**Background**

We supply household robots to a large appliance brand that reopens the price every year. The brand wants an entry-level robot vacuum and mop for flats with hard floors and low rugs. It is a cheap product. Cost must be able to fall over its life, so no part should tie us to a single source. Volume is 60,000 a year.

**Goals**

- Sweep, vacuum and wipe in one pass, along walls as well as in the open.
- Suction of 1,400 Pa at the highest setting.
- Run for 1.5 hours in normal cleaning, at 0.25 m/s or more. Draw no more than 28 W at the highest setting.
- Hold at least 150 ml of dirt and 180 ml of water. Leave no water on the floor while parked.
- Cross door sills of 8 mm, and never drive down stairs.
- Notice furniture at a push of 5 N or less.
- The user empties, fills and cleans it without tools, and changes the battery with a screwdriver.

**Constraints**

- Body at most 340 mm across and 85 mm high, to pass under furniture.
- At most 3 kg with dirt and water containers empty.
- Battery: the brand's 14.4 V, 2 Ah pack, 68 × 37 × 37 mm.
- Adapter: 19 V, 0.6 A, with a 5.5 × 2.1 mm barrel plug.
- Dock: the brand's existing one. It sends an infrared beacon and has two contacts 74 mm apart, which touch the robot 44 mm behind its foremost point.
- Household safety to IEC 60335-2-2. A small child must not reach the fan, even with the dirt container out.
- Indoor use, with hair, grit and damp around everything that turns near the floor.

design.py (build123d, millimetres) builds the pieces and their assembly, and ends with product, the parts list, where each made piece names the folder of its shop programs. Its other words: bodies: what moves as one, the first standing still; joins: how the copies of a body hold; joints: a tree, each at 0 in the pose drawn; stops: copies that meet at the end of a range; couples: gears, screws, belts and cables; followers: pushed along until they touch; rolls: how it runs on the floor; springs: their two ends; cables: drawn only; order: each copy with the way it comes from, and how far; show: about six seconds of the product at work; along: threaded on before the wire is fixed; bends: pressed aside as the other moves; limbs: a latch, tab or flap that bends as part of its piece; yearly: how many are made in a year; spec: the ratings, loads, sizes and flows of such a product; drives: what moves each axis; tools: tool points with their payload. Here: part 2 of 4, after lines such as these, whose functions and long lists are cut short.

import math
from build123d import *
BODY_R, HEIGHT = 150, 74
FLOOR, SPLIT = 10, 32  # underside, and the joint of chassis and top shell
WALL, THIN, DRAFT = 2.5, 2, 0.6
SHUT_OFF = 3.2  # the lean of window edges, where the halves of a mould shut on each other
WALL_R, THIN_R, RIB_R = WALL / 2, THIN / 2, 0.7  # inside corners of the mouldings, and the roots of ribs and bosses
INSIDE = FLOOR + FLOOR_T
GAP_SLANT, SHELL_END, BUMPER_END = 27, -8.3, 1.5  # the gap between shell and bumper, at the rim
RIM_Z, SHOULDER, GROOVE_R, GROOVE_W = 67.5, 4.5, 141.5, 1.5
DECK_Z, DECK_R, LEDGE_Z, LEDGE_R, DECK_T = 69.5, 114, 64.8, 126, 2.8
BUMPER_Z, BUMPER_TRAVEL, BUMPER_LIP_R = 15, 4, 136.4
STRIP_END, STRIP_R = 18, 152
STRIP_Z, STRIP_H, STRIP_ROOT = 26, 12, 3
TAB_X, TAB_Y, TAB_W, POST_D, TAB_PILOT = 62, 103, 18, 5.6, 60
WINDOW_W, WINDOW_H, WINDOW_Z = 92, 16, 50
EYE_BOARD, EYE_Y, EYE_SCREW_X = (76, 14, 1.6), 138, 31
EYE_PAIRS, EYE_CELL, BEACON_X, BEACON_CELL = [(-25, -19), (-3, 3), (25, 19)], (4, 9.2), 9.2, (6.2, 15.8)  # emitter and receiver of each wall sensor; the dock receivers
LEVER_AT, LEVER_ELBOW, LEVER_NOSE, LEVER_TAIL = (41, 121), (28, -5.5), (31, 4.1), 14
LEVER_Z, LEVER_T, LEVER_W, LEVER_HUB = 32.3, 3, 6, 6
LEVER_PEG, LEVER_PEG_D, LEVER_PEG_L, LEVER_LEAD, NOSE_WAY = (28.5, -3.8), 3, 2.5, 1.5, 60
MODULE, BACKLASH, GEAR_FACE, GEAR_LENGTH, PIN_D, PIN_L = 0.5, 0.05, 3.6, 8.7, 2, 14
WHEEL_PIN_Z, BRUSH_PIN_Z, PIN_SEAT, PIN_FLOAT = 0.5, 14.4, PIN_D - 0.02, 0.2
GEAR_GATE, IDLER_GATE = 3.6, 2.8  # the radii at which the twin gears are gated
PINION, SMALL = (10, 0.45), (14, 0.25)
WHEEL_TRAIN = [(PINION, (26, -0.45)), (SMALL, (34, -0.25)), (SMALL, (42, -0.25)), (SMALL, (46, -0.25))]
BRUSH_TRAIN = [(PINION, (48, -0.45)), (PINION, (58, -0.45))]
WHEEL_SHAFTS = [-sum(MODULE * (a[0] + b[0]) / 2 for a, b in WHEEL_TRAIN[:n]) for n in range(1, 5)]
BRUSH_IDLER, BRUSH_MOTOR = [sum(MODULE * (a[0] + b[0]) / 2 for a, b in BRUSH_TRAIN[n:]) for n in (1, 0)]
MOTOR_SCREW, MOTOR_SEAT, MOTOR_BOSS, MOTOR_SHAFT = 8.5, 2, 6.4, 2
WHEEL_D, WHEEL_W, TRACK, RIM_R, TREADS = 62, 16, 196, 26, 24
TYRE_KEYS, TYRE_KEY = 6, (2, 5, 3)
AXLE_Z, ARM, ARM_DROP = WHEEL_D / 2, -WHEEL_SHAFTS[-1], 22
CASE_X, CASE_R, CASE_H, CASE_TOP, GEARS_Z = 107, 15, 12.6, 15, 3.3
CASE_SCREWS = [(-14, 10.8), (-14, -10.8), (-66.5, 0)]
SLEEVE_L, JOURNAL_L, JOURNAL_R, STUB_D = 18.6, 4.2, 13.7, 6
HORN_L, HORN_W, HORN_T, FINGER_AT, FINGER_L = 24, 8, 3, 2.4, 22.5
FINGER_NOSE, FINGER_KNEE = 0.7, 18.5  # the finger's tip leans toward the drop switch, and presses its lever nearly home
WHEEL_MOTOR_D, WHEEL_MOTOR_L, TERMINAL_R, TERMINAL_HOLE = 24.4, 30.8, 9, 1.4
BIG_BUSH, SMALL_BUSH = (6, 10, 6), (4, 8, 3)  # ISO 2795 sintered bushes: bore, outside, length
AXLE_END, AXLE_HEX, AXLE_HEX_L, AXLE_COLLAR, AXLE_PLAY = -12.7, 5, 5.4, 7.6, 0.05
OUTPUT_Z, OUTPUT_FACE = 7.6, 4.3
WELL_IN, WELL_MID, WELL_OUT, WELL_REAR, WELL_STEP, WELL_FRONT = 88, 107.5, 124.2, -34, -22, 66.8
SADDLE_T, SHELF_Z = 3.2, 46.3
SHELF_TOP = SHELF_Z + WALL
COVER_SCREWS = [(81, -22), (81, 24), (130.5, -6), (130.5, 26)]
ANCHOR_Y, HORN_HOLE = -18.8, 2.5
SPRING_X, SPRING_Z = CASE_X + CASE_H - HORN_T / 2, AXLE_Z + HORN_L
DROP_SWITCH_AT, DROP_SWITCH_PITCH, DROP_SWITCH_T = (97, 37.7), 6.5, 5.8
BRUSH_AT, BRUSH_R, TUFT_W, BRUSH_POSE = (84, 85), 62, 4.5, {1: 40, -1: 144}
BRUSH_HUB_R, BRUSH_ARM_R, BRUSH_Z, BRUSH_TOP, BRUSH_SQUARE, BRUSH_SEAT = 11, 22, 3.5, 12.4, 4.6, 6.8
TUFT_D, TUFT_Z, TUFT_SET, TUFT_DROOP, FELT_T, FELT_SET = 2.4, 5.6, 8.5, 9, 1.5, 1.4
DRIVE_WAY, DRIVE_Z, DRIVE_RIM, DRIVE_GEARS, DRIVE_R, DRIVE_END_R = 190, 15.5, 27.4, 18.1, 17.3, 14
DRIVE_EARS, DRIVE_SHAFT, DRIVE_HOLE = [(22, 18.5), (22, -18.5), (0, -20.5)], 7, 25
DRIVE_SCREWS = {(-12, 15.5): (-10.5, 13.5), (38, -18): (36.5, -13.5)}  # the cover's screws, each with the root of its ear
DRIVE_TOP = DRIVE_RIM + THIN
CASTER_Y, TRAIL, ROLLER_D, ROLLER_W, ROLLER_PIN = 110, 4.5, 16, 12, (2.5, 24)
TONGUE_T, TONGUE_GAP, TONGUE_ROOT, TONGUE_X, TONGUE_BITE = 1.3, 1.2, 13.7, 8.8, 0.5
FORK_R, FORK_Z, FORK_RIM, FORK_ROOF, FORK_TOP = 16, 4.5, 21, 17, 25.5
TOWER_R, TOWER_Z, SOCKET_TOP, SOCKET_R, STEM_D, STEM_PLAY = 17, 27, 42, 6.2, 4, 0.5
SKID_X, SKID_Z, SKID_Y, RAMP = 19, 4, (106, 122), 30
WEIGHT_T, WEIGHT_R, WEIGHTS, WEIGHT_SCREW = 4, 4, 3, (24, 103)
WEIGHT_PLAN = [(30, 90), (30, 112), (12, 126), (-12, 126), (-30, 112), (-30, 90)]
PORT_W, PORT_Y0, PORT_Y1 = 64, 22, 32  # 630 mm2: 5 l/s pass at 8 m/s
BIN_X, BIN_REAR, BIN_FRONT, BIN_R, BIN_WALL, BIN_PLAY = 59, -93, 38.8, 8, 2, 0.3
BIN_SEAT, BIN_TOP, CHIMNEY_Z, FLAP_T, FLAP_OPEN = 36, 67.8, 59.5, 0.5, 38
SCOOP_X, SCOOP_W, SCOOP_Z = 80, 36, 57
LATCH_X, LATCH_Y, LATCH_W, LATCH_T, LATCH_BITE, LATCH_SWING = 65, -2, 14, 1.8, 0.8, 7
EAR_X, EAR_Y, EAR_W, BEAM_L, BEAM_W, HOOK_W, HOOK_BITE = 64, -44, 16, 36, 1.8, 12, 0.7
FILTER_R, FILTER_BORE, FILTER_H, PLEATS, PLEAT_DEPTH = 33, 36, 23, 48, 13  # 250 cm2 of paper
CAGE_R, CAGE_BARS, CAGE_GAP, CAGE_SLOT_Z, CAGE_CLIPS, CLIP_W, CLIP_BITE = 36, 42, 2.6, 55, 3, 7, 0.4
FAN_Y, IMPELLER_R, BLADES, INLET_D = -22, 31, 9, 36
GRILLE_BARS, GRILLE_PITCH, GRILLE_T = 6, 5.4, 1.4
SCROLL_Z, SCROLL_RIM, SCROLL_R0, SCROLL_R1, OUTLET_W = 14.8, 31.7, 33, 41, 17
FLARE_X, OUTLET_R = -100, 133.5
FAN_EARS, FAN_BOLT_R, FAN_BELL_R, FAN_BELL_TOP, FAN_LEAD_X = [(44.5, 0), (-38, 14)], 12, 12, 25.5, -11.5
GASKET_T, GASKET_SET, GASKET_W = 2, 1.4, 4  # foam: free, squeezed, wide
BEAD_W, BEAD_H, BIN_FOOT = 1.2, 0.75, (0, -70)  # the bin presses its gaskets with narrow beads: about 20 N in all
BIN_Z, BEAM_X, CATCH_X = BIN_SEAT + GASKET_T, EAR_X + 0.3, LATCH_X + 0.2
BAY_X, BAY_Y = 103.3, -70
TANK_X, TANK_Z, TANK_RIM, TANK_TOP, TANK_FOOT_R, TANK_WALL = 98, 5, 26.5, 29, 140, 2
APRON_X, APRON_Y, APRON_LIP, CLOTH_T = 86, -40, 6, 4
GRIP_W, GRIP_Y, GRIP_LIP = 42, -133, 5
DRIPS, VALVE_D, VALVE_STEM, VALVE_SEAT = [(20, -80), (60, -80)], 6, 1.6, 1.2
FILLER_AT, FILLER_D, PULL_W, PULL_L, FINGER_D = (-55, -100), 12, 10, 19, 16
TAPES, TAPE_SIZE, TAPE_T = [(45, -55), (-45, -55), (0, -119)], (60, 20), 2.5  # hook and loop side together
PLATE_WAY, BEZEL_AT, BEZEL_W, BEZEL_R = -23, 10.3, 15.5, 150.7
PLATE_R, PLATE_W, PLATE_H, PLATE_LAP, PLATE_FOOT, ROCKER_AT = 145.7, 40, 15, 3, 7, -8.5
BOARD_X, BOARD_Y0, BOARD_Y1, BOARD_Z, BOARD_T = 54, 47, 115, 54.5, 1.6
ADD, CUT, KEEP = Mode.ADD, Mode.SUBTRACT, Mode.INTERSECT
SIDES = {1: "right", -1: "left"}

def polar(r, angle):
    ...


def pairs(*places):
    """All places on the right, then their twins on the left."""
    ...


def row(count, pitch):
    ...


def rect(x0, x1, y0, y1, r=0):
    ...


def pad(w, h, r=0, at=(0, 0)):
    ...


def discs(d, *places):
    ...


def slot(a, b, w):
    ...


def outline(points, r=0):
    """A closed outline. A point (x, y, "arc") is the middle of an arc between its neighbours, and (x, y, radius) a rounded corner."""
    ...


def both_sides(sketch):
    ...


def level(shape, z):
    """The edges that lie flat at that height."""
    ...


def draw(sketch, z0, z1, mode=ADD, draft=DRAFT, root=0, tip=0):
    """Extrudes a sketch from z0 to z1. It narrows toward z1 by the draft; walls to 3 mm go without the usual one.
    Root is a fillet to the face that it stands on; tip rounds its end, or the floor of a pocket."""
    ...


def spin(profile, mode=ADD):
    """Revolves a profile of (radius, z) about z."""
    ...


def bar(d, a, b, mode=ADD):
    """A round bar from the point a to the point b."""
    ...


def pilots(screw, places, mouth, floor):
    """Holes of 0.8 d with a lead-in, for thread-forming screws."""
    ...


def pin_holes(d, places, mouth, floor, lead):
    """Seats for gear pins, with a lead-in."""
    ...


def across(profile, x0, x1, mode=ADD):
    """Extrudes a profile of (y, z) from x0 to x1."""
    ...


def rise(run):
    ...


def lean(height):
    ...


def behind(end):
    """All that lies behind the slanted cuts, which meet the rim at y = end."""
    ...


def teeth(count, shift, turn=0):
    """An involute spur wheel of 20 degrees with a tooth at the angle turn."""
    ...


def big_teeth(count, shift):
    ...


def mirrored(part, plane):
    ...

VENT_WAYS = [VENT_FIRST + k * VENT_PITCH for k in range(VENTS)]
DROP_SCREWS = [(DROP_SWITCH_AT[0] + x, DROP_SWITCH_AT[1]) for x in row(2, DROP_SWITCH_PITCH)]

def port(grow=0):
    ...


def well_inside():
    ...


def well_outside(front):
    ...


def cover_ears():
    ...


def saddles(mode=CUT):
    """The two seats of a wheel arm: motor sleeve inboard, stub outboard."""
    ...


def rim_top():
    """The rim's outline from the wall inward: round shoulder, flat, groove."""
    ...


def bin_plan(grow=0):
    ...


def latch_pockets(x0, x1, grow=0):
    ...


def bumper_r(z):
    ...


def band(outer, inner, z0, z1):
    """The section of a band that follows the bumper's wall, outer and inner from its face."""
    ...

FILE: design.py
def strip_root(play=0):
    with BuildPart() as root:
        spin(band(0.5, -1, STRIP_Z - STRIP_ROOT / 2 + play, STRIP_Z + STRIP_ROOT / 2 - play))
        draw(rect(-STRIP_R, STRIP_R, STRIP_END + 3 + play, STRIP_R), 0, HEIGHT, KEEP, 0)
    return root.part


def window_plan(grow=0):
    return Plane.XZ.offset(-BODY_R - 5) * pad(WINDOW_W + 2 * grow, WINDOW_H + 2 * grow, 4 + grow, (0, WINDOW_Z))


def bumper_inside():
    """The inside of the bumper's wall, from its lip down to its foot."""
    knee = RIM_Z - SHOULDER
    return [(bumper_r(knee) - SHOULDER, RIM_Z - WALL), (bumper_r(knee) - WALL, knee), (BODY_R - WALL, BUMPER_Z)]


def gusset_edge():
    """The leaning edge of the gussets inside the bumper's ends, from the foot up to the lip."""
    foot, under = BUMPER_Z + 0.8, RIM_Z - WALL
    return [(BODY_R - WALL, foot), (BODY_R - WALL - lean(under - foot), under)]


def make_bumper():
    under = RIM_Z - WALL
    with BuildPart() as gussets:
        spin([*gusset_edge(), (BODY_R - 2, under), (BODY_R - 2, BUMPER_Z + 0.8)])
        draw(behind(BUMPER_END + WALL), under, BUMPER_Z, KEEP)
    with BuildPart() as bumper:
        spin([(BODY_R - 0.8, BUMPER_Z), (bumper_r(BUMPER_Z + 0.8), BUMPER_Z + 0.8), *rim_top(), (BUMPER_LIP_R, RIM_Z), (BUMPER_LIP_R, under), *bumper_inside()])
        add(gussets.part)
        draw(behind(BUMPER_END), RIM_Z + 1, BUMPER_Z - 1, CUT)
        # slotted tabs, window and the strip's groove
        draw(both_sides(slot((TAB_X, TAB_Y - 1), (TAB_X, TAB_Y + 17), TAB_W) & discs(2 * GROOVE_R - 1)), under, RIM_Z)
        draw(both_sides(slot((TAB_X, TAB_Y + 0.15), (TAB_X, TAB_Y + BUMPER_TRAVEL - 0.15), POST_D + 0.3)), under, RIM_Z, CUT)
        extrude(window_plan(), 20, mode=CUT)
        add(strip_root(), mode=CUT)
    return bumper.part


def make_bumper_strip():
    z0, z1 = STRIP_Z - STRIP_H / 2, STRIP_Z + STRIP_H / 2
    with BuildPart() as strip:
        spin([(bumper_r(z0), z0), (STRIP_R - 0.8, z0), (STRIP_R, z0 + 1), (STRIP_R, z1 - 1), (STRIP_R - 0.8, z1), (bumper_r(z1), z1)])
        draw(rect(-STRIP_R - 1, STRIP_R + 1, STRIP_END, STRIP_R + 1), 0, HEIGHT, KEEP, 0)
        add(strip_root(0.05))
    return strip.part


def curved_pane(outer, inner, grow):
    with BuildPart() as pane:
        spin(band(outer, inner, WINDOW_Z - WINDOW_H, WINDOW_Z + WINDOW_H))
        extrude(window_plan(grow), 30, mode=KEEP)
    return pane.part


def make_infrared_window():
    screws = [(s * EYE_SCREW_X, -WINDOW_Z) for s in SIDES]
    with BuildPart() as window:
        add(curved_pane(0, -WALL, -0.1))
        add(curved_pane(-WALL, -WALL - 1.4, 2.4))
        add(curved_pane(-WALL, -WALL - 2, -2), mode=CUT)
        with Locations(Rot(-90, 0, 0)):
            draw(discs(5, *screws), EYE_Y + 7.4, EYE_Y)
            pilots(2.2, screws, EYE_Y, EYE_Y + 6)
    return window.part


def eye_cells(grow=0):
    cells = [pad(EYE_CELL[0] + 2 * grow, EYE_CELL[1] + 2 * grow, 0, (x, 0)).face() for pair in EYE_PAIRS for x in pair]
    return Sketch([*cells, *both_sides(rect(BEACON_CELL[0] - grow, BEACON_CELL[1] + grow, -EYE_CELL[1] / 2 - grow, EYE_CELL[1] / 2 + grow)).faces()])


def behind_pane(plan, gap):
    """A block on the bumper board's face that ends so far behind the window's pane."""
    with BuildPart() as block:
        draw(plan, 0, BODY_R - EYE_Y)
        bar(2 * (bumper_r(WINDOW_Z) - WALL - gap), (0, -WINDOW_H, -EYE_Y), (0, WINDOW_H, -EYE_Y), KEEP)
    return block.part


def make_sensor_shroud():
    """An opaque cell for each emitter and receiver, from the board to the pane. Each dock receiver sees 40 degrees of its own side and 8 of the other."""
    height = EYE_CELL[1] + 2.4
    with BuildPart() as shroud:
        add(behind_pane(pad(2 * EYE_SCREW_X - 5.6, height), 0.1))
        draw(pad(2 * EYE_SCREW_X + 8.6, height, 2), 0, 1.5)  # ears, over the window's bosses
        draw(discs(5.2, *pairs((EYE_SCREW_X, 0))), 0, 1.5, CUT)
        add(behind_pane(eye_cells(), 1.3), mode=CUT)
        stops = [pad(EYE_CELL[0] - 0.6, 5, 0, (x, 0)).face() for pair in EYE_PAIRS for x in pair]
        draw(Sketch([*stops, *both_sides(rect(BEACON_X - 1, BEACON_CELL[1] - 0.4, -4, 4)).faces()]), 0, BODY_R - EYE_Y, CUT)
    return shroud.part


def make_bumper_arm():
    """The right arm about its post: nose on the bumper, tongue in the spring, flag on the tail."""
    x, y = LEVER_ELBOW
    with BuildPart() as arm:
        links = [slot((0, 0), (x - 4, y), LEVER_W), slot((x - 4, y), LEVER_ELBOW, LEVER_W), slot(LEVER_ELBOW, LEVER_NOSE, LEVER_W), slot((0, 0), (-1, -LEVER_TAIL), 6.4)]
        draw(Sketch([link.face() for link in links + [rect(x - 1.2, x + 1.2, y, y - LEVER_W / 2 - 2.2)]]), 0, LEVER_T)
        draw(discs(POST_D + 4), 0, LEVER_HUB)
        draw(rect(-3.2, 1.1, -LEVER_TAIL - 0.9, -LEVER_TAIL + 0.9), LEVER_T, BOARD_Z - LEVER_Z - 5)
        # with the top off, the peg stops on the chassis's front wall; the nose's lead-in lets the bumper's foot pass
        draw(discs(LEVER_PEG_D, LEVER_PEG), 0, -LEVER_PEG_L)
        with Locations(Location(LEVER_NOSE, NOSE_WAY - 90)):
            r = LEVER_W / 2
            across([(r - LEVER_LEAD, LEVER_T), (r + 1, LEVER_T), (r + 1, LEVER_T - LEVER_LEAD - 1)], -r, r, CUT)
        spin([(0, 0), (POST_D / 2 + 0.5, 0), (POST_D / 2 + 0.18, 0.4), (POST_D / 2 + 0.12, LEVER_HUB), (0, LEVER_HUB)], CUT)
    return arm.part


def make_left_bumper_arm():
    return mirrored(make_bumper_arm(), Plane.YZ)


def plate_block(plan, radius):
    """A block on the switch plate, out to that radius of the body."""
    with BuildPart() as block:
        draw(plan, 0, 6)
        bar(2 * radius, (0, -PLATE_H, -PLATE_R), (0, PLATE_H, -PLATE_R), KEEP)
    return block.part


def make_switch_plate():
    """Its face is z = 0; x runs forward along the rim."""
    with BuildPart() as plate:
        draw(rect(-PLATE_W / 2 - PLATE_LAP, PLATE_W / 2 + PLATE_LAP, -PLATE_H / 2 - PLATE_FOOT, PLATE_H / 2 + 2, 1.5), -THIN, 0)
        bar(2 * (BODY_R - WALL - 0.35), (0, -PLATE_H, -PLATE_R), (0, PLATE_H, -PLATE_R), KEEP)
        top, foot = PLATE_W / 2 - 0.3, PLATE_W / 2 - 0.3 + lean(PLATE_H)  # its sides lean as the shell's notch does
        add(plate_block(outline([(foot, -PLATE_H / 2), (top, PLATE_H / 2), (-top, PLATE_H / 2), (-foot, -PLATE_H / 2)]), BODY_R - 0.2))
        add(plate_block(pad(BEZEL_W, PLATE_H, 0, (BEZEL_AT, 0)), BEZEL_R))
        # pockets and cut-outs for a 15 x 10.5 rocker and an M8 barrel socket
        draw(Sketch([pad(18.4, 11.6, 1, (ROCKER_AT, 0)).face(), pad(11.6, 11.6, 3, (BEZEL_AT, 0)).face()]), 6, 0, CUT)
        draw(Sketch([pad(13.7, 8.5, 0, (ROCKER_AT, 0)).face(), discs(8.2, (BEZEL_AT, 0)).face()]), 0, -THIN, CUT)
    return plate.part


# Gears


def make_pinion():
    with BuildPart() as pinion:
        draw(teeth(*PINION), 0, 4, draft=0)
        r = (MOTOR_SHAFT - 0.05) / 2
        spin([(0, 0), (r + 0.3, 0), (r, 0.3), (r, 3.7), (r + 0.3, 4), (0, 4)], CUT)
    return pinion.part


def twin_gear(big, small):
    with BuildPart() as gear:
        draw(big_teeth(*big), 0, GEAR_FACE, draft=0)
        draw(teeth(*small), GEAR_FACE, GEAR_LENGTH, draft=0)
        hub, rim = MODULE * small[0] / 2 + 1, MODULE * big[0] / 2 - 2.2
        if rim - hub > 1.5:
            spin([(hub, 0), (hub + 0.2, GEAR_FACE / 2), (rim - 0.2, GEAR_FACE / 2), (rim, 0)], CUT)
        r = PIN_D / 2 + 0.06
        spin([(0, 0), (r + 0.3, 0), (r, 0.3), (r, GEAR_LENGTH - 0.3), (r + 0.3, GEAR_LENGTH), (0, GEAR_LENGTH)], CUT)
    return gear.part


def gate_groove(r, place):
    """A groove in a cover, where the stub of a gear's gate runs free."""
    return discs(2 * r + 1.8, place) - discs(2 * r - 1.6, place)


def make_first_gear():
    return twin_gear(WHEEL_TRAIN[0][1], SMALL)


def make_second_gear():
    return twin_gear(WHEEL_TRAIN[1][1], SMALL)


def make_third_gear():
    return twin_gear(WHEEL_TRAIN[2][1], SMALL)


def make_axle_gear():
    r = BIG_BUSH[0] / 2 - AXLE_PLAY / 2 - 0.04
    with BuildPart() as gear:
        draw(big_teeth(*WHEEL_TRAIN[3][1]), 0, OUTPUT_FACE, draft=0)
        spin([(r + 2.6, OUTPUT_FACE), (r + 2.8, 2), (9, 2), (9.2, OUTPUT_FACE)], CUT)
        spin([(0, 0), (r + 0.4, 0), (r, 0.4), (r, OUTPUT_FACE), (0, OUTPUT_FACE)], CUT)
    return gear.part


def make_brush_idler():
    return twin_gear(BRUSH_TRAIN[0][1], PINION)


def make_brush_gear():
    """The output wheel with its own shaft: a journal each side, and a square for the brush."""
    r, neck = DRIVE_SHAFT / 2, DRIVE_GEARS + GEAR_LENGTH
    with BuildPart() as gear:
        draw(big_teeth(*BRUSH_TRAIN[1][1]), DRIVE_GEARS, DRIVE_GEARS + GEAR_FACE, draft=0)
        spin([(r + 1, DRIVE_GEARS + GEAR_FACE), (r + 1.2, DRIVE_GEARS + 1.8), (12, DRIVE_GEARS + 1.8), (12.2, DRIVE_GEARS + GEAR_FACE)], CUT)
        spin([(0, BRUSH_TOP), (r - 0.06, BRUSH_TOP), (r, DRIVE_GEARS), (r - 0.1, neck), (r - 0.75, neck), (r - 0.75, DRIVE_TOP - 0.3), (r - 1.05, DRIVE_TOP), (0, DRIVE_TOP)])
        draw(pad(BRUSH_SQUARE, BRUSH_SQUARE, 0.6), BRUSH_TOP, BRUSH_SEAT)
        draw(discs(3), DRIVE_TOP, DRIVE_Z + 0.5, CUT)
        pilots(2.2, [(0, 0)], BRUSH_SEAT, DRIVE_Z - 1)
    return gear.part


# Wheel modules. An arm's frame: the origin on its pivot, x forward, z outboard.


def case_plan(inset=0):
    return slot((0, 0), (-ARM, 0), 2 * (CASE_R - inset))


def case_ear():
    return slot(CASE_SCREWS[2], (CASE_SCREWS[2][0] + 2, 0), 5.4)


def make_gear_case():
    ledge, shoulder = GEARS_Z - 0.2, GEARS_Z - 0.3 - BIG_BUSH[2]
    end = -SLEEVE_L - JOURNAL_L
    with BuildPart() as case:
        # motor sleeve with its journal; the fillet at its root runs out in the case's wall
        spin([(0, 1), (CASE_R + 2, 1), (CASE_R + 2, 0), (CASE_R - 0.4, 0, WALL_R), (CASE_R - 0.6, -SLEEVE_L), (JOURNAL_R, -SLEEVE_L), (JOURNAL_R - 0.08, end), (0, end)])
        draw(pad(2 * ARM, 2 * ARM) - case_plan(CASE_H * math.tan(math.radians(1))), 1, -WALL_R - 0.5, CUT, 0)
        draw(Sketch([case_plan().face(), case_ear().face()]), CASE_H, 0, draft=1)
        # spring horn with its gusset, switch finger and bush boss
        gusset = outline([(0, CASE_R - 5), polar(CASE_R - 0.6, 25), (HORN_W / 2 - 1, HORN_L + 2)])
        draw(slot((0, CASE_R), (0, HORN_L), HORN_W) + gusset, CASE_H, CASE_H - HORN_T)
        rear, front, root = FINGER_AT - 0.1, FINGER_AT + 2.1, CASE_R - 2.2
        draw(outline([(rear, root), (front, root), (front, FINGER_L), (rear - FINGER_NOSE, FINGER_L), (rear, FINGER_KNEE)]), CASE_H, -8)
        draw(discs(BIG_BUSH[1] + 4.4, (-ARM, 0)), 0, shoulder - 1.5, root=RIB_R)
        draw(case_plan(THIN), CASE_H, WALL, CUT, tip=THIN_R)
        spin([(0, 0), (WHEEL_MOTOR_D / 2 + 0.1, 0, THIN_R), (WHEEL_MOTOR_D / 2 + 0.32, end), (0, end)], CUT)
        draw(discs(HORN_HOLE, (0, HORN_L)), CASE_H, CASE_H - HORN_T, CUT)
        # pin seats, screw bosses and holes
        pins = [(x, 0) for x in WHEEL_SHAFTS[:3]]
        draw(discs(4.6, *pins), WALL, ledge)
        draw(Sketch([slot((x, y), (x, y * 1.15), 4.6).face() for x, y in CASE_SCREWS[:2]]), WALL, CASE_H - 0.4)
        pin_holes(PIN_SEAT, pins, ledge, WHEEL_PIN_Z, 0.3)
        draw(discs(1.2, *pins), WHEEL_PIN_Z, 0, CUT)  # vents
        pilots(2.2, CASE_SCREWS[:2], CASE_H - 0.4, WALL)
        pilots(2.2, CASE_SCREWS[2:], CASE_H, WALL)
        draw(Sketch([discs(MOTOR_BOSS + 0.2).face(), *discs(3.3, (0, MOTOR_SCREW), (0, -MOTOR_SCREW)).faces()]), 0, WALL, CUT)
        draw(discs(6, (0, MOTOR_SCREW), (0, -MOTOR_SCREW)), WALL, MOTOR_SEAT, CUT)
        with Locations((-ARM, 0)):  # the bush is caught between this shoulder and the axle's collar
            r, lip = BIG_BUSH[1] / 2 - 0.045, BIG_BUSH[0] / 2 + 0.5
            spin([(0, WALL), (r + 0.4, WALL), (r + 0.06, WALL - 0.4), (r, shoulder + 3), (r, shoulder), (lip, shoulder), (lip, shoulder - 1.5), (0, shoulder - 1.5)], CUT)
    return case.part


def make_left_gear_case():
    return mirrored(make_gear_case(), Plane.XZ)


def make_gear_cover():
    face, stub = CASE_H - 0.4, WELL_OUT - CASE_X
    with BuildPart() as cover:
        draw(case_plan(), CASE_H, CASE_TOP)
        chamfer(cover.faces().sort_by(Axis.Z)[-1].edges(), 1)
        draw(case_ear(), CASE_H, CASE_TOP)
        draw(case_plan(THIN + 0.1), CASE_H, face)  # laps into the case
        r = STUB_D / 2
        spin([(0, CASE_TOP), (r + 2, CASE_TOP), (r + 2, stub - 0.3), (r, stub - 0.3), (r, stub + WALL - 0.4), (r - 0.4, stub + WALL), (0, stub + WALL)])
        draw(discs(3), face, stub + WALL - 1.4, CUT)
        with Locations((-ARM, 0)):
            r, top = SMALL_BUSH[1] / 2 - 0.045, face + SMALL_BUSH[2]
            draw(discs(SMALL_BUSH[1] + 4), CASE_TOP, top + 1.2)  # blind: the axle's shoulder keeps the bush in
            spin([(0, face), (r + 0.4, face), (r, face + 0.4), (r, top), (0, top)], CUT)
        pins, tip = [(x, 0) for x in WHEEL_SHAFTS[:3]], WHEEL_PIN_Z + PIN_L + 0.1
        draw(discs(4.6, *pins), CASE_TOP, tip + 1.1)
        # the pin beside the axle locates the cover; the others float along the row in slots, which bear the teeth's push across it
        pin_holes(PIN_D + 0.04, pins[2:], face, tip, 0.6)
        with Locations(*pins[:2]):
            draw(slot((-PIN_FLOAT, 0), (PIN_FLOAT, 0), PIN_D + 0.04), face, tip, CUT)
            draw(slot((-PIN_FLOAT, 0), (PIN_FLOAT, 0), PIN_D + 1.24), face, face + 0.6, CUT, 45)
        draw(gate_groove(GEAR_GATE, pins[1]), face, CASE_H, CUT)
        draw(discs(2.5, *CASE_SCREWS), face, CASE_TOP, CUT)
    return cover.part


def axle_profile():
    """The round blank: journal, collar, knurled gear seat, small journal."""
    big, small = (BIG_BUSH[0] - AXLE_PLAY) / 2, (SMALL_BUSH[0] - AXLE_PLAY) / 2
    shoulder = OUTPUT_Z + OUTPUT_FACE + 0.1
    end = shoulder + SMALL_BUSH[2]
    return [(0, AXLE_END), (big, AXLE_END), (big, GEARS_Z - 0.1), (AXLE_COLLAR / 2, GEARS_Z - 0.1), (AXLE_COLLAR / 2, OUTPUT_Z),
            (big, OUTPUT_Z), (big, shoulder - 0.3), (big - 0.3, shoulder), (small, shoulder), (small, end - 0.3), (small - 0.3, end), (0, end)]


def hexagon(across):
    return outline([polar(across / math.sqrt(3), 60 * k) for k in range(6)])


def make_axle():
    with BuildPart() as axle:
        spin(axle_profile())
        draw(discs(AXLE_COLLAR) - hexagon(AXLE_HEX), AXLE_END, AXLE_END + AXLE_HEX_L, CUT, 0)
        spin([(0, AXLE_END), (1.25, AXLE_END), (1.25, AXLE_END + 6), (1.025, AXLE_END + 6), (1.025, AXLE_END + 7.5), (0, AXLE_END + 8.1)], CUT)  # M2.5
    return axle.part


HUB_Z = TRACK / 2 - WHEEL_W / 2 - CASE_X
HUB_SEAT = AXLE_END - HUB_Z


def tyre_keys(mode=ADD):
    with PolarLocations(RIM_R, TYRE_KEYS):
        draw(pad(*TYRE_KEY[:2]), (WHEEL_W - TYRE_KEY[2]) / 2, (WHEEL_W + TYRE_KEY[2]) / 2, mode)


def make_wheel_hub():
    top = HUB_SEAT + AXLE_HEX_L
    with BuildPart() as hub:
        spin([(1.4, 2.2), (3.3, 2.2), (3.5, 0), (RIM_R - 0.6, 0), (RIM_R - 0.14, 0.5), (RIM_R, WHEEL_W / 2), (RIM_R - 0.14, WHEEL_W - 0.5), (RIM_R - 0.6, WHEEL_W),
              (RIM_R - 2.4, WHEEL_W), (RIM_R - 2.6, WALL), (5.5, WALL), (5.3, top), (1.4, top)])
        with PolarLocations(0, TYRE_KEYS, 180 / TYRE_KEYS):
            draw(rect(4.8, RIM_R - 1.5, -0.8, 0.8), WALL, top - 0.7)
        fillet(level(hub, WALL), THIN_R)
        tyre_keys()
        draw(hexagon(AXLE_HEX + 0.15), top, HUB_SEAT, CUT)
    return hub.part


def make_tyre():
    r = WHEEL_D / 2
    with BuildPart() as tyre:
        spin([(RIM_R - 0.2, 0), (r - 0.8, 0), (r, 0.8), (r, WHEEL_W - 0.8), (r - 0.8, WHEEL_W), (RIM_R - 0.2, WHEEL_W)])
        tyre_keys(CUT)
        for row, edge in enumerate((0, WHEEL_W)):
            with PolarLocations(r, TREADS, row * 180 / TREADS):
                draw(pad(3, 2.6), edge, WHEEL_W / 2 + (0.3 if row else -0.3), CUT, 0)
    return tyre.part


def wheel_arch(grow):
    with BuildPart() as arch:
        draw(rect(WELL_IN - grow * SADDLE_T, WELL_MID + grow * WALL, -ARM, ARM), AXLE_Z, HEIGHT)
        bar(WHEEL_D + 3.6 + 2 * grow * WALL, (0, 0, AXLE_Z), (BODY_R, 0, AXLE_Z), KEEP)
        fillet([edge for edge in arch.edges() if edge.center().Z > SHELF_TOP], WALL_R + grow * WALL)
    return arch.part


def lean_ends():
    """Trims a wheel cover at its open front, where the ends of its walls lean back."""
    front = [(BODY_R + 10, ARM + 5), (WELL_OUT - 2, ARM + 5), (WELL_IN + 8, WELL_FRONT), (0, WELL_FRONT)]
    draw(outline([(0, -BODY_R), (BODY_R + 10, -BODY_R), *front]), AXLE_Z, HEIGHT, KEEP, SHUT_OFF)


def wheel_room(side=1):
    """The room under a wheel cover."""
    with BuildPart() as room:
        draw(well_inside(), AXLE_Z, SHELF_Z, tip=WALL_R)
        add(wheel_arch(0))
        saddles(ADD)
        lean_ends()
    return room.part if side > 0 else mirrored(room.part, Plane.YZ)


def make_wheel_cover():
    drop = math.radians(ARM_DROP)
    stop = ARM - HORN_W / 2 / math.cos(drop) - (SHELF_TOP - AXLE_Z) * math.tan(drop)  # where the horn meets the shelf
    y = DROP_SWITCH_AT[1]
    with BuildPart() as cover:
        draw(well_outside(ARM + 5), AXLE_Z, SHELF_TOP)
        lean_ends()
        add(wheel_arch(1))
        draw(cover_ears(), AXLE_Z, AXLE_Z + WALL)
        add(wheel_room(), mode=CUT)
        draw(outline([(WELL_IN + 7, y + 6.8), (SPRING_X - 6, y + 6.8), (SPRING_X - 6, stop), (WELL_OUT - 0.16, stop), (WELL_OUT - 0.16, WELL_FRONT + 1), (WELL_IN + 7, WELL_FRONT + 1)]), SHELF_Z, SHELF_TOP, CUT)
        draw(pad(9, 8, 0, (SPRING_X - 1, 0)), SHELF_Z, AXLE_Z + CASE_R)  # the arm's upper stop
        draw(discs(POST_D + 0.14, (SPRING_X, ANCHOR_Y)), SHELF_TOP, SPRING_Z + 1.5)
        draw(rect(SPRING_X - 0.9, SPRING_X + 0.9, WELL_STEP - WALL + 0.5, 20), SHELF_TOP, SHELF_TOP + 1.8)  # a rib under the spring
        pilots(2.6, [(SPRING_X, ANCHOR_Y)], SPRING_Z + 1.5, SHELF_Z + 1.2)
        draw(discs(4.8, *DROP_SCREWS), SHELF_Z, SHELF_Z - 3.6)
        pilots(2, DROP_SCREWS, SHELF_TOP, SHELF_Z - 2.5)
        draw(discs(3, *COVER_SCREWS), AXLE_Z, AXLE_Z + WALL, CUT)
    return cover.part


def make_left_wheel_cover():
    return mirrored(make_wheel_cover(), Plane.YZ)


def make_spring(spring):
    with BuildPart() as coil:
        r = spring["outer"] / 2
        spin([(r - spring["wire"], 0), (r, 0), (r, spring["fitted_length"]), (r - spring["wire"], spring["fitted_length"])])
    return coil.part


# Side brushes


def drive_plan(inset=0):
    lean = math.degrees(math.acos((DRIVE_R - DRIVE_END_R) / BRUSH_MOTOR))
    big, small = DRIVE_R - inset, DRIVE_END_R - inset
    end = [(BRUSH_MOTOR + x, y) for x, y in (polar(small, -lean), (small, 0), polar(small, lean))]
    return outline([polar(big, lean), (-big, 0, "arc"), polar(big, -lean), end[0], (*end[1], "arc"), end[2]])


def drive_lugs():
    return Sketch([slot((x, y), (x, 0.85 * y), 6.4).face() for x, y in DRIVE_EARS])


def drive_bosses():
    return discs(5.4, *DRIVE_SCREWS) + [slot(screw, root, THIN) for screw, root in DRIVE_SCREWS.items()]


def make_brush_case():
    floor, ledge, bore = DRIVE_Z + THIN, DRIVE_GEARS - 0.2, DRIVE_SHAFT / 2 + 0.1
    with BuildPart() as case:
        draw(drive_plan(), DRIVE_RIM, DRIVE_Z)
        draw(drive_lugs(), DRIVE_RIM, DRIVE_RIM - WALL)
        draw(drive_bosses(), DRIVE_RIM, DRIVE_RIM - 6.5)
        draw(drive_plan(1.7), DRIVE_RIM, floor, CUT)
        draw(Sketch([discs(DRIVE_SHAFT + 3).face(), discs(4.4, (BRUSH_IDLER, 0)).face()]), floor, ledge)
        draw(discs(DRIVE_SHAFT + 4), DRIVE_Z, BRUSH_TOP + FELT_SET)
        draw(discs(4.4, (BRUSH_IDLER, 0)), DRIVE_Z, BRUSH_PIN_Z - 1)
        r = DRIVE_HOLE / 2 - 0.2
        spin([(r - 1.4, DRIVE_Z), (r - 1.4, DRIVE_Z - 1.5), (r - 0.4, DRIVE_Z - 1.5), (r, DRIVE_Z - 1), (r, DRIVE_Z)])  # pilot in the chassis
        spin([(0, ledge), (bore + 0.35, ledge), (bore + 0.04, ledge - 0.3), (bore, BRUSH_TOP), (0, BRUSH_TOP)], CUT)
        pin_holes(PIN_SEAT, [(BRUSH_IDLER, 0)], ledge, BRUSH_PIN_Z, 0.3)
        pilots(2.2, DRIVE_SCREWS, DRIVE_RIM, DRIVE_RIM - 5.3)
        draw(discs(3, *DRIVE_EARS), DRIVE_RIM, DRIVE_RIM - WALL, CUT)
    return case.part

def make_brush_cover():
    face = DRIVE_RIM - 0.4
    with BuildPart() as cover:
        draw(Sketch([drive_plan().face(), *drive_lugs().faces(), *drive_bosses().faces()]), DRIVE_RIM, DRIVE_TOP)
        draw(drive_plan(1.8), DRIVE_RIM, face)  # laps into the case
        holes = [discs(DRIVE_SHAFT - 1.3), discs(MOTOR_BOSS + 0.2, (BRUSH_MOTOR, 0)), discs(3.3, (BRUSH_MOTOR, MOTOR_SCREW), (BRUSH_MOTOR, -MOTOR_SCREW)), discs(3, *DRIVE_EARS), discs(2.5, *DRIVE_SCREWS)]
        draw(Sketch([f for hole in holes for f in hole.faces()]), face, DRIVE_TOP, CUT)
        draw(discs(6, (BRUSH_MOTOR, MOTOR_SCREW), (BRUSH_MOTOR, -MOTOR_SCREW)), face, DRIVE_TOP - MOTOR_SEAT, CUT)
        draw(gate_groove(IDLER_GATE, (BRUSH_IDLER, 0)), face, DRIVE_RIM, CUT)
        pin_holes(PIN_D + 0.04, [(BRUSH_IDLER, 0)], face, BRUSH_PIN_Z + PIN_L + 0.1, 0.4)
    return cover.part


def make_left_brush_case():
    return mirrored(make_brush_case(), Plane.XZ)


def make_left_brush_cover():
    return mirrored(make_brush_cover(), Plane.XZ)


TUFT_PLACES = [Rot(0, 0, 120 * k) * Location((BRUSH_ARM_R, 0, TUFT_Z), (0, 90 + TUFT_DROOP, 0)) for k in range(3)]


def make_brush_hub(drilled=True):
    r, rim = BRUSH_HUB_R, FLOOR - 1
    with BuildPart() as hub:
        spin([(1.25, BRUSH_SEAT - 1.4), (2.5, BRUSH_SEAT - 1.4), (2.5, BRUSH_Z), (r - 1.5, BRUSH_Z), (r - 0.1, BRUSH_Z + 1.4), (r, rim), (r - 1.8, rim),
              (r - 2, BRUSH_Z + THIN), (5, BRUSH_Z + THIN), (4.9, BRUSH_TOP), (1.25, BRUSH_TOP)])
        with PolarLocations(0, 3):
            draw(rect(r - 1.7, BRUSH_ARM_R, -2.2, 2.2), rim, BRUSH_Z)
        draw(pad(BRUSH_SQUARE + 0.15, BRUSH_SQUARE + 0.15, 0.6), BRUSH_TOP, BRUSH_SEAT, CUT)
        if drilled:
            with Locations(*TUFT_PLACES):
                spin([(0, 1), (TUFT_D / 2, 1), (TUFT_D / 2, -TUFT_SET), (0, -TUFT_SET - 0.7)], CUT)
    return hub.part


def make_tuft():
    """A bundle of nylon bristles: round in its socket, then spread flat and bent up by the floor."""
    length, rise = tuple(Vector(BRUSH_R - BRUSH_ARM_R, 0.75 - TUFT_Z).rotate(Axis.Z, TUFT_DROOP))[:2]
    with BuildPart() as tuft:
        draw(discs(TUFT_D + 0.06), 0.3 - TUFT_SET, 1, draft=0)
        sections = ((0, 0.6, 2, 2.4), (0.16 * rise, 0.35 * length, 1.5, TUFT_W - 0.2), (rise, length, 1.4, TUFT_W))
        loft([Pos(-up, 0, z) * pad(t, w, t / 2 - 0.1) for up, z, t, w in sections], ruled=True)
    return tuft.part


def make_felt_washer():
    with BuildPart() as washer:
        draw(discs(DRIVE_SHAFT + 7), 0, FELT_T)
        draw(discs(DRIVE_SHAFT + 0.1), 0, FELT_T, CUT)
    return washer.part


# Caster


def fork_bowl(inset=0):
    r, z = FORK_R - inset, FORK_Z + inset
    return [(0, z), (r - 5, z), (r - 1.6, z + 2.6, "arc"), (r - 0.15, z + 7), (r, FORK_RIM), (0, FORK_RIM)]


def roller_room(grow=0):
    return pad(ROLLER_W + 0.8 + 2 * grow, ROLLER_D + 1.4 + 2 * grow, 1 + grow, (0, -TRAIL))


def fork_tunnel():
    with BuildPart() as tunnel:
        draw(roller_room(THIN + 0.6), FORK_Z, FORK_ROOF + THIN)
        draw(pad(ROLLER_PIN[1] + 3.6, 6.4, 0, (0, -TRAIL)), FORK_Z, ROLLER_D / 2 + 3)
        spin(fork_bowl(0.9), KEEP)
    return tunnel.part


PIN_SLOT = ROLLER_PIN[0] / 2 + 0.04
TONGUE_TIP = ROLLER_D / 2 + PIN_SLOT - TONGUE_BITE - PIN_SLOT * math.sqrt(2)


def tongue_windows(foot):
    """From the tunnel's roof down to the tongues. Their outer ends lean."""
    top, inner, outer = FORK_ROOF + THIN, ROLLER_W / 2, TONGUE_X + 0.05
    section = outline([(inner, TONGUE_TIP), (outer, TONGUE_TIP), (outer + lean(top - TONGUE_TIP), top), (inner, top)])
    with BuildPart() as windows:
        extrude(Plane.XZ * both_sides(section), FORK_R, both=True)
        draw(pad(2 * FORK_R, 2 * PIN_SLOT + 0.3, 0, (0, -TRAIL)), top, foot, KEEP)
    return windows.part


def tongue_flanks(mode=CUT):
    """Round the windows the walls of the roller's room lean."""
    draw(pad(ROLLER_W + 2.1, 2 * (PIN_SLOT + TONGUE_T + TONGUE_GAP), 0, (0, -TRAIL)), FORK_Z, FORK_ROOF, mode, SHUT_OFF)


def tongue_reliefs():
    """Gaps ahead of and beside each tongue. Their far sides lean."""
    y, gap = PIN_SLOT + TONGUE_T - TRAIL, TONGUE_GAP + lean(TONGUE_ROOT - FORK_Z)
    with BuildPart() as reliefs:
        draw(both_sides(rect(ROLLER_W / 2, FORK_R, y, FORK_R) + rect(TONGUE_X, FORK_R, -FORK_R, y)), FORK_Z, TONGUE_ROOT)
        draw(rect(-TONGUE_X - gap, TONGUE_X + gap, -TRAIL - 0.3, y + gap), FORK_Z, TONGUE_ROOT, KEEP, SHUT_OFF)
    return reliefs.part


def make_caster_fork():
    with BuildPart() as fork:
        spin(fork_bowl())
        spin(fork_bowl(1.8), CUT)
        add(fork_tunnel())
        draw(discs(STEM_D + 4.4), FORK_ROOF + THIN, FORK_TOP)
        draw(roller_room(), FORK_Z, FORK_ROOF, CUT)
        r = STEM_D / 2 - 0.04
        spin([(0, FORK_ROOF + 1.2), (r, FORK_ROOF + 1.2), (r, FORK_TOP - 0.4), (r + 0.4, FORK_TOP), (0, FORK_TOP)], CUT)
        # the roller's pin lies in two open slots, over the barbs of two tongues: a pull of 7 N takes roller and pin out for cleaning
        rear, front, z = -TRAIL - PIN_SLOT, -TRAIL + PIN_SLOT, ROLLER_D / 2
        across([(rear, FORK_Z), (rear, z), (-TRAIL, z + PIN_SLOT, "arc"), (front, z), (front, FORK_Z)], -ROLLER_PIN[1] / 2 - 0.2, ROLLER_PIN[1] / 2 + 0.2, CUT)
        add(tongue_windows(z), mode=CUT)
        add(tongue_reliefs(), mode=CUT)
        barb = [(front, TONGUE_TIP + TONGUE_BITE), (front - TONGUE_BITE, TONGUE_TIP), (front - TONGUE_BITE, TONGUE_TIP - 0.4), (front, FORK_Z + 0.4)]
        for s in SIDES:
            across(barb, s * (ROLLER_W / 2 + 0.6), s * (TONGUE_X - 0.1))
        tongue_flanks()
    return fork.part


def make_caster_roller():
    r, w, bore = ROLLER_D / 2, ROLLER_W / 2, ROLLER_PIN[0] / 2 + 0.11
    half = [(r - 1.4, w), (r - 3.1, w), (r - 3.2, 1), (bore + 1.7, 1), (bore + 1.6, w), (bore + 0.3, w), (bore, w - 0.3)]
    with BuildPart() as roller:
        spin([*half, *[(x, -z) for x, z in half[::-1]], (r, 0, "arc")])
    return roller.part


def pin_profile():
    r, end = ROLLER_PIN[0] / 2, ROLLER_PIN[1] / 2
    return [(0, -end), (r - 0.3, -end), (r, 0.3 - end), (r, end - 0.3), (r - 0.3, end), (0, end)]


def make_roller_pin():
    with BuildPart() as pin:
        spin(pin_profile())
    return pin.part


STEM_GROOVE = (3.2, SOCKET_TOP + STEM_PLAY, SOCKET_TOP + STEM_PLAY + 0.65)  # for a DIN 6799 clip: diameter, from, to


def stem_profile():
    r, foot, top, journal = STEM_D / 2, FORK_ROOF + 1.5, SOCKET_TOP + STEM_PLAY + 2.3, (STEM_D - AXLE_PLAY) / 2
    return [(0, foot), (r - 0.3, foot), (r, foot + 0.3), (r, FORK_TOP), (3.5, FORK_TOP), (3.5, TOWER_Z), (journal, TOWER_Z), (journal, top - 0.4), (journal - 0.4, top), (0, top)]


def make_caster_stem():
    d, z0, z1 = STEM_GROOVE
    with BuildPart() as stem:
        spin(stem_profile())
        spin([(d / 2, z0), (STEM_D, z0), (STEM_D, z1), (d / 2, z1)], CUT)
    return stem.part


WEIGHT_HOLES = [(2 * SOCKET_R + 0.6, (0, CASTER_Y)), *[(4, at) for at in pairs(WEIGHT_SCREW)]]


def make_nose_weight():
    with BuildPart() as weight:
        draw(outline(WEIGHT_PLAN, WEIGHT_R), 0, WEIGHT_T, draft=0)
        for d, at in WEIGHT_HOLES:
            draw(discs(d, at), 0, WEIGHT_T, CUT, 0)
    return weight.part


# Fan and bin. The fan's frame has its origin on the fan's axis.


def scroll_plan(grow=0):
    """A spiral that opens clockwise from the tongue, then the exhaust duct, which flares round the tank bay's corner to the slots."""
    start = 180 + math.degrees(math.asin((SCROLL_R1 - OUTLET_W - grow) / (SCROLL_R0 + grow)))
    points = []
    for k in range(9):
        at = polar(SCROLL_R0 + grow + (SCROLL_R1 - SCROLL_R0) * k / 8, start - (start + 90) * k / 8)
        points.append((*at, "arc") if k % 2 else at)
    corner, spread = grow - BAY_X - WALL - THIN - 0.4, 1.2 + math.degrees(grow / OUTLET_R)
    rear, front = VENT_WAYS[-1] + spread, VENT_WAYS[0] - spread
    end = [polar(corner / math.cos(math.radians(rear)), rear), polar(BODY_R + 5, rear), polar(BODY_R + 5, front), polar(OUTLET_R - 2, front)]
    return outline([*points, (corner, points[-1][1]), *[(x, y - FAN_Y) for x, y in end], (FLARE_X + 0.2 * grow, points[0][1])])


def inside_rim():
    """Trims the duct to the chassis's rim."""
    rim, knee = BODY_R - WALL - 0.15, FLOOR + 11.2
    with Locations((0, -FAN_Y)):
        spin([(0, INSIDE), (OUTLET_R, INSIDE), (rim - lean(BIN_SEAT - knee), knee), (rim, BIN_SEAT), (0, BIN_SEAT)], KEEP)


FAN_BOLTS = [polar(FAN_BOLT_R, 120 * k) for k in range(3)]
FAN_SEAT = SCROLL_Z + THIN


def make_fan_scroll():
    with BuildPart() as scroll:
        draw(scroll_plan(THIN), SCROLL_RIM, SCROLL_Z)
        draw(Sketch([slot((x, y), (0.85 * x, 0.85 * y), 7).face() for x, y in FAN_EARS]), SCROLL_RIM, SCROLL_RIM - WALL)
        draw(scroll_plan(), SCROLL_RIM, FAN_SEAT, CUT, tip=THIN_R)
        draw(scroll_plan(-0.2 - THIN_R) - discs(2 * OUTLET_R, (0, -FAN_Y)), FAN_SEAT, SCROLL_Z, CUT)  # open over the slots
        inside_rim()
        draw(pad(5.4, 10.6, 0.5, (FAN_LEAD_X, 0)), SCROLL_Z, FAN_SEAT, CUT)  # the motor's plug passes here, and its foot then closes the hole
        draw(discs(3, *FAN_EARS), SCROLL_RIM, SCROLL_RIM - WALL, CUT)
        draw(discs(2.3, *FAN_BOLTS), SCROLL_Z, FAN_SEAT, CUT)
    return scroll.part


def make_fan_cover():
    r, top = INLET_D / 2, SCROLL_RIM + THIN
    with BuildPart() as cover:
        draw(scroll_plan(THIN), SCROLL_RIM, top)
        draw(scroll_plan(-0.15), SCROLL_RIM, SCROLL_RIM - 0.3)  # locates it for the weld
        inside_rim()
        draw(discs(INLET_D + 4), top, BIN_SEAT)
        spin([(0, BIN_SEAT), (r + 0.6, BIN_SEAT), (r + 0.05, BIN_SEAT - 0.8), (r, SCROLL_RIM - 1), (0, SCROLL_RIM - 1)], CUT)
        # a grille with gaps of 4 keeps a child's finger off the impeller while the bin is out
        bars = [pad(GRILLE_T, 2 * math.sqrt((r + 0.8) ** 2 - x**2), 0, (x, 0)).face() for x in row(GRILLE_BARS, GRILLE_PITCH)]
        draw(Sketch([*bars, pad(INLET_D + 1.6, 1.6).face()]), SCROLL_RIM - 0.3, SCROLL_RIM + 3.2)
    return cover.part


IMPELLER_Z = FAN_SEAT + 2.7


def make_impeller():
    skin, bell, roof, top = 1.5, FAN_BELL_R + 0.4, FAN_BELL_TOP + 0.2, SCROLL_RIM - 1
    inside, outside = skin / 2, skin / 2 + skin
    with BuildPart() as impeller:
        spin([(bell + 0.1, IMPELLER_Z, outside), (IMPELLER_R + 1, IMPELLER_Z), (IMPELLER_R + 1, IMPELLER_Z + skin), (bell + skin + 0.1, IMPELLER_Z + skin, inside),
              (bell + skin, roof + skin, outside), (4, roof + skin, inside), (3, top), (1.48, top), (1.48, roof + 0.3), (1.78, roof), (bell, roof, inside)])
        with BuildSketch(mode=Mode.PRIVATE) as blade:
            SlotArc(Edge.make_three_point_arc(polar(16.5, 0), polar(23.5, 27), polar(IMPELLER_R - 1, 45)), 1.5)
        with PolarLocations(0, BLADES):
            draw(blade.sketch, IMPELLER_Z + skin, top, draft=1, root=inside)
        draw(discs(2 * IMPELLER_R), IMPELLER_Z, top, KEEP)
    return impeller.part


def make_port_gasket():
    with BuildPart() as gasket:
        draw(port(GASKET_W), 0, GASKET_T)
        draw(port(), 0, GASKET_T, CUT)
    return gasket.part


def make_fan_gasket():
    with BuildPart() as gasket:
        draw(discs(INLET_D + 3 * GASKET_W), 0, GASKET_T)
        draw(discs(INLET_D), 0, GASKET_T, CUT)
    return gasket.part


def make_filter_gasket():
    with BuildPart() as gasket:
        draw(discs(FILTER_BORE + 5), 0, GASKET_T)  # narrow: it pushes with 14 N, and the cage's clips hold 40
        draw(discs(FILTER_BORE - 1.4), 0, GASKET_T, CUT)  # it clings to the spigot
    return gasket.part


BIN_FLOOR = BIN_Z + BIN_WALL
FILTER_Z = BIN_FLOOR + GASKET_SET
CAGE_TOP, SPIGOT_TOP, CLIP_Z = FILTER_Z + FILTER_H + BIN_WALL, FILTER_Z + 2, BIN_FLOOR + 1.4
HOOK_Z, BARB_Z, COVER_LIP = BIN_TOP - WALL - 0.2, SCOOP_Z - THIN - 0.15, BIN_WALL + 2.25


def latch_barbs():
    tip = CATCH_X + LATCH_BITE
    barb = [(LATCH_X - 0.8, BARB_Z), (tip, BARB_Z), (tip, BARB_Z - 0.6), (LATCH_X - 0.8, BARB_Z - 5)]
    return Pos(0, LATCH_Y) * extrude(Plane.XZ * both_sides(outline(barb)), LATCH_W / 2 - 1, both=True, mode=Mode.PRIVATE)


def chimney_hollow(grow=0):
    return rect(-PORT_W / 2 - grow, PORT_W / 2 + grow, PORT_Y1 + BIN_WALL - grow, BIN_FRONT - BIN_WALL + grow, 0.5 + grow)


def make_bin():
    """It holds 180 ml up to the inlet's lip, and 200 ml with the cage's slots still open."""
    with BuildPart() as tub:
        draw(bin_plan(), BIN_TOP, BIN_Z)
        chamfer(tub.faces().sort_by(Axis.Z)[0].edges(), 0.8)
        draw(pad(2 * EAR_X, EAR_W, 1.5, (0, EAR_Y)), BIN_TOP, BIN_TOP - WALL)  # ears for the cover's hooks
        draw(bin_plan(-BIN_WALL), BIN_TOP, BIN_FLOOR, CUT, tip=THIN_R)
        draw(bin_plan(0.7 - BIN_WALL), BIN_TOP, BIN_TOP - 1.4, CUT, RAMP)  # lead-in for the cover's gasket
        # two latches, pinched with 6 N to lift the bin out
        draw(latch_pockets(BIN_X - 1.5, LATCH_X, -0.6), BIN_Z, BIN_FLOOR)
        draw(latch_pockets(LATCH_X - LATCH_T, LATCH_X, -0.6), BIN_FLOOR, DECK_Z)
        fillet([edge for edge in level(tub, BIN_FLOOR) if abs(edge.center().Y - LATCH_Y) < 0.01 and BIN_X - 1 < abs(edge.center().X) < LATCH_X - 1], RIB_R)
        add(latch_barbs())
        # inlet, with a ledge for its flap
        draw(rect(-PORT_W / 2 - BIN_WALL, PORT_W / 2 + BIN_WALL, PORT_Y0 - BIN_WALL, BIN_FRONT - 1, 2), BIN_FLOOR, CHIMNEY_Z, root=THIN_R)
        draw(chimney_hollow(), BIN_Z, CHIMNEY_Z - BIN_WALL, CUT)
        draw(port(), BIN_Z, CHIMNEY_Z, CUT)
        draw(port(0.4 + BEAD_W) - port(0.4), BIN_Z, BIN_Z - BEAD_H)
        draw(discs(8, BIN_FOOT), BIN_Z, BIN_Z - BEAD_H)  # it stands level on its beads and this foot
        with Locations((0, FAN_Y)):
            draw(discs(INLET_D + 1.4 + 2 * BEAD_W) - discs(INLET_D + 1.4), BIN_Z, BIN_Z - BEAD_H)
            r = FILTER_BORE / 2 - 0.2
            spin([(r - 2, BIN_FLOOR), (r, BIN_FLOOR), (r, SPIGOT_TOP - 0.5), (r - 0.5, SPIGOT_TOP), (r - 2, SPIGOT_TOP)])  # spigot for the filter
            r, foot = CAGE_R + 0.15, CAGE_R + 0.2 + CLIP_BITE
            spin([(foot, BIN_FLOOR - 1), (foot + 3, BIN_FLOOR - 1), (foot + 3, BIN_FLOOR), (foot + 1.3, BIN_FLOOR, RIB_R), (foot + 1.25, CLIP_Z + 2.4), (foot + 0.2, CLIP_Z + 2.4), (r, CLIP_Z + 1), (r, CLIP_Z + 0.4), (foot, CLIP_Z)])  # beaded ring for the cage's clips
            draw(discs(FILTER_BORE - 3.6), BIN_Z, SPIGOT_TOP, CUT)
    return tub.part


def make_inlet_flap():
    """Glued along its front edge: the air lifts it, and it falls shut when the fan stops."""
    with BuildPart() as flap:
        draw(rect(-PORT_W / 2 - 1.5, PORT_W / 2 + 1.5, PORT_Y0 - 1.5, BIN_FRONT - BIN_WALL - 0.4, 1), 0, FLAP_T)
    return flap.part


def make_bin_cover():
    with BuildPart() as cover:
        draw(bin_plan(), BIN_TOP, BIN_TOP + THIN)
        draw(pad(2 * (BEAM_X + BEAM_W), BEAM_L + 5, 2, (0, EAR_Y)), BIN_TOP, BIN_TOP + THIN)
        draw(bin_plan(-COVER_LIP), BIN_TOP, BIN_TOP - 3)
        chamfer(cover.faces().sort_by(Axis.Z)[0].edges(), 0.4)
        draw(bin_plan(-COVER_LIP - 1.5), BIN_TOP - 3, BIN_TOP, CUT)
        with Locations((0, EAR_Y)):  # a hook under each ear, on a beam that springs outward; it runs on downward as a thumb tab
            draw(both_sides(slot((BEAM_X - 0.8, 0.8 - BEAM_L / 2), (BEAM_X - 0.8, BEAM_L / 2 - 0.8), 1.6)), BIN_TOP, BIN_TOP + THIN, CUT)
            draw(both_sides(rect(BEAM_X, BEAM_X + BEAM_W, -HOOK_W / 2, HOOK_W / 2)), BIN_TOP, HOOK_Z - 7)
            barb = [(BEAM_X + 0.5, HOOK_Z), (EAR_X - HOOK_BITE, HOOK_Z), (EAR_X - HOOK_BITE, HOOK_Z - 0.3), (BEAM_X + 0.1, HOOK_Z - 2), (BEAM_X + 0.5, HOOK_Z - 2)]
            add(extrude(Plane.XZ * both_sides(outline(barb)), HOOK_W / 2 - 0.5, both=True, mode=Mode.PRIVATE))
    return cover.part


def make_cover_gasket():
    """It lies round the cover's lip, and the bin's wall squeezes it by a quarter."""
    with BuildPart() as gasket:
        draw(bin_plan(3 - COVER_LIP), 0, GASKET_T)
        draw(bin_plan(-COVER_LIP), 0, GASKET_T, CUT)
    return gasket.part


def cage_room():
    """The inside of the cage. It leans more behind the slots."""
    r, roof = CAGE_R - BIN_WALL, CAGE_TOP - BIN_WALL
    knee = r - (CAGE_SLOT_Z - BIN_FLOOR) * math.tan(math.radians(1))
    return [(0, BIN_FLOOR), (r, BIN_FLOOR), (knee, CAGE_SLOT_Z), (knee - lean(roof - CAGE_SLOT_Z), roof), (0, roof)]


def cage_slots():
    with PolarLocations(CAGE_R - 1, CAGE_BARS):
        draw(pad(4, CAGE_GAP), CAGE_TOP, CAGE_SLOT_Z, CUT)


def clip_slits(mode=CUT):
    with PolarLocations(CAGE_R - 1, CAGE_CLIPS):
        draw(Sketch([pad(5.4, CAGE_GAP + 0.4, 0, (0, y)).face() for y in row(2, CLIP_W + CAGE_GAP)]), BIN_FLOOR, CAGE_SLOT_Z - 1.5, mode, SHUT_OFF)


def make_filter_cage():
    """It keeps hair and crumbs off the filter, takes its air from above the dirt, and clips into the bin's floor."""
    r, tip = CAGE_R - 0.5, CAGE_R + 0.15 + CLIP_BITE
    with BuildPart() as barbs:
        spin([(r, BIN_FLOOR), (tip - 0.3, BIN_FLOOR), (tip, BIN_FLOOR + 0.7), (tip, CLIP_Z), (r, CLIP_Z + 0.9)])
        draw(Sketch([(Rot(0, 0, 360 * k / CAGE_CLIPS) * pad(4, CLIP_W - 0.6, 0, (CAGE_R, 0))).face() for k in range(CAGE_CLIPS)]), BIN_FLOOR, BIN_FLOOR + 3, KEEP)
    with BuildPart() as cage:
        draw(discs(2 * CAGE_R), BIN_FLOOR, CAGE_TOP, draft=1)
        spin(cage_room(), CUT)
        cage_slots()
        clip_slits()
        add(barbs.part)
    return cage.part


def make_filter():
    with BuildPart() as cartridge:
        draw(outline([polar(FILTER_R - 0.3 - PLEAT_DEPTH * (k % 2), 180 * k / PLEATS) for k in range(2 * PLEATS)]), 0, FILTER_H, draft=0)
        draw(discs(2 * FILTER_R), 0, 1.5)
        draw(discs(2 * FILTER_R), FILTER_H - 1.5, FILTER_H)
        draw(discs(FILTER_BORE), 0, FILTER_H - 1.5, CUT, 0)
    return cartridge.part


# Water tank

TANK_FRONT = BAY_Y - 0.5


def tank_body(inset=0):
    """Sides and back widen upward; the front leans back from the apron."""
    r, z = BODY_R - 0.4 - inset, TANK_Z + inset
    with BuildPart() as body:
        spin([(0, z), (TANK_FOOT_R - 0.4 * inset, z), (r - 0.15, TANK_Z + 8 + 0.4 * inset), (r, TANK_RIM), (0, TANK_RIM)])
        draw(rect(inset - TANK_X, TANK_X - inset, -BODY_R - 5, TANK_FRONT - inset if inset else 0), TANK_RIM, z, KEEP)
        if not inset:
            draw(rect(-BODY_R, BODY_R, TANK_FRONT - 0.1, BODY_R), TANK_RIM, z, CUT)
        elif inset == TANK_WALL:
            fillet([edge for edge in body.edges() if edge not in level(body, TANK_RIM)], THIN_R)
    return body.part


def tank_facets():
    """What comes off the tank's two front corners, so that their edges lean."""
    x = TANK_X - 0.2 - lean(TANK_RIM - TANK_Z)
    with BuildPart() as facets:
        draw(both_sides(outline([(x + 2, TANK_FRONT - 8), (BODY_R, TANK_FRONT - 8), (BODY_R, TANK_FRONT + 60), (x - 15, TANK_FRONT + 60)])), TANK_Z, TANK_RIM, draft=SHUT_OFF)
    return facets.part


def grip_recess(grow=0):
    return rect(-GRIP_W / 2 - grow, GRIP_W / 2 + grow, -BODY_R - 30, GRIP_Y + grow, 3 + grow)


def tape_pockets(grow=0):
    return Sketch([pad(TAPE_SIZE[0] + 0.6 + 2 * grow, TAPE_SIZE[1] + 0.6 + 2 * grow, grow, place).face() for place in TAPES])


def valve_holes(places):
    """A hole for each valve's stem, and two for the flow under its umbrella."""
    return Sketch([*discs(VALVE_STEM - 0.1, *places).faces(), *discs(0.8, *[(x + s * 2.2, y) for x, y in places for s in SIDES]).faces()])


def make_tank():
    floor, tapes = TANK_Z + TANK_WALL, CLOTH_T + TAPE_T
    with BuildPart() as bulkhead:
        draw(grip_recess(TANK_WALL - 0.2), floor, TANK_RIM, root=THIN_R)
        add(tank_body(TANK_WALL / 2), mode=KEEP)
    with BuildPart() as tank:
        add(tank_body())
        draw(outline([(APRON_X, TANK_FRONT - 1), (APRON_X, APRON_Y - 10), (APRON_X - 10, APRON_Y), (10 - APRON_X, APRON_Y), (-APRON_X, APRON_Y - 10), (-APRON_X, TANK_FRONT - 1)]), TANK_Z, floor)
        fillet([edge for edge in level(tank, floor) if abs(edge.center().X) < 1 and edge.center().Y < TANK_FRONT + 1], THIN_R)
        tip = TANK_Z + rise(APRON_LIP)  # the apron's edge is turned up for sills
        across([(APRON_Y, TANK_Z), (APRON_Y + APRON_LIP, tip), (APRON_Y + APRON_LIP, tip + 0.8), (APRON_Y + APRON_LIP - 2.5, tip + 0.8), (APRON_Y - 0.5, floor)], 10 - APRON_X, APRON_X - 10)
        add([tank_body(TANK_WALL), tank_facets()], mode=CUT)
        draw(both_sides(rect(29.2, 30.8, TANK_FRONT - 35, TANK_FRONT - 17)), floor, TANK_RIM, root=RIB_R)  # baffles
        # finger recess in the rear face
        add(bulkhead.part)
        draw(grip_recess(), TANK_RIM, floor, CUT, SHUT_OFF, tip=THIN_R)
        draw(grip_recess(-1.4) - discs(2 * TANK_FOOT_R + 2), floor, TANK_Z, CUT)
        # pockets for the tapes and the outlet valves
        draw(tape_pockets(1.5), floor, tapes + TANK_WALL)
        draw(tape_pockets(), TANK_Z, tapes, CUT)
        draw(discs(VALVE_D + 2, *pairs(*DRIPS)), TANK_Z, floor - VALVE_SEAT, CUT)
        draw(valve_holes(pairs(*DRIPS)), TANK_Z, floor, CUT)
    return tank.part


def tank_plan(x, y, r, corner=0):
    rear = -math.sqrt(r**2 - x**2)
    return outline([(x, y), (-x, y), (-x, rear), (0, -r, "arc"), (x, rear)], corner)


def plug_plan(grow=0):
    """The plug's flange with its pull tab."""
    return discs(FILLER_D + 5.6 + 2 * grow) + slot((0, 0), (PULL_W / 2 - PULL_L, 0), PULL_W + 2 * grow)
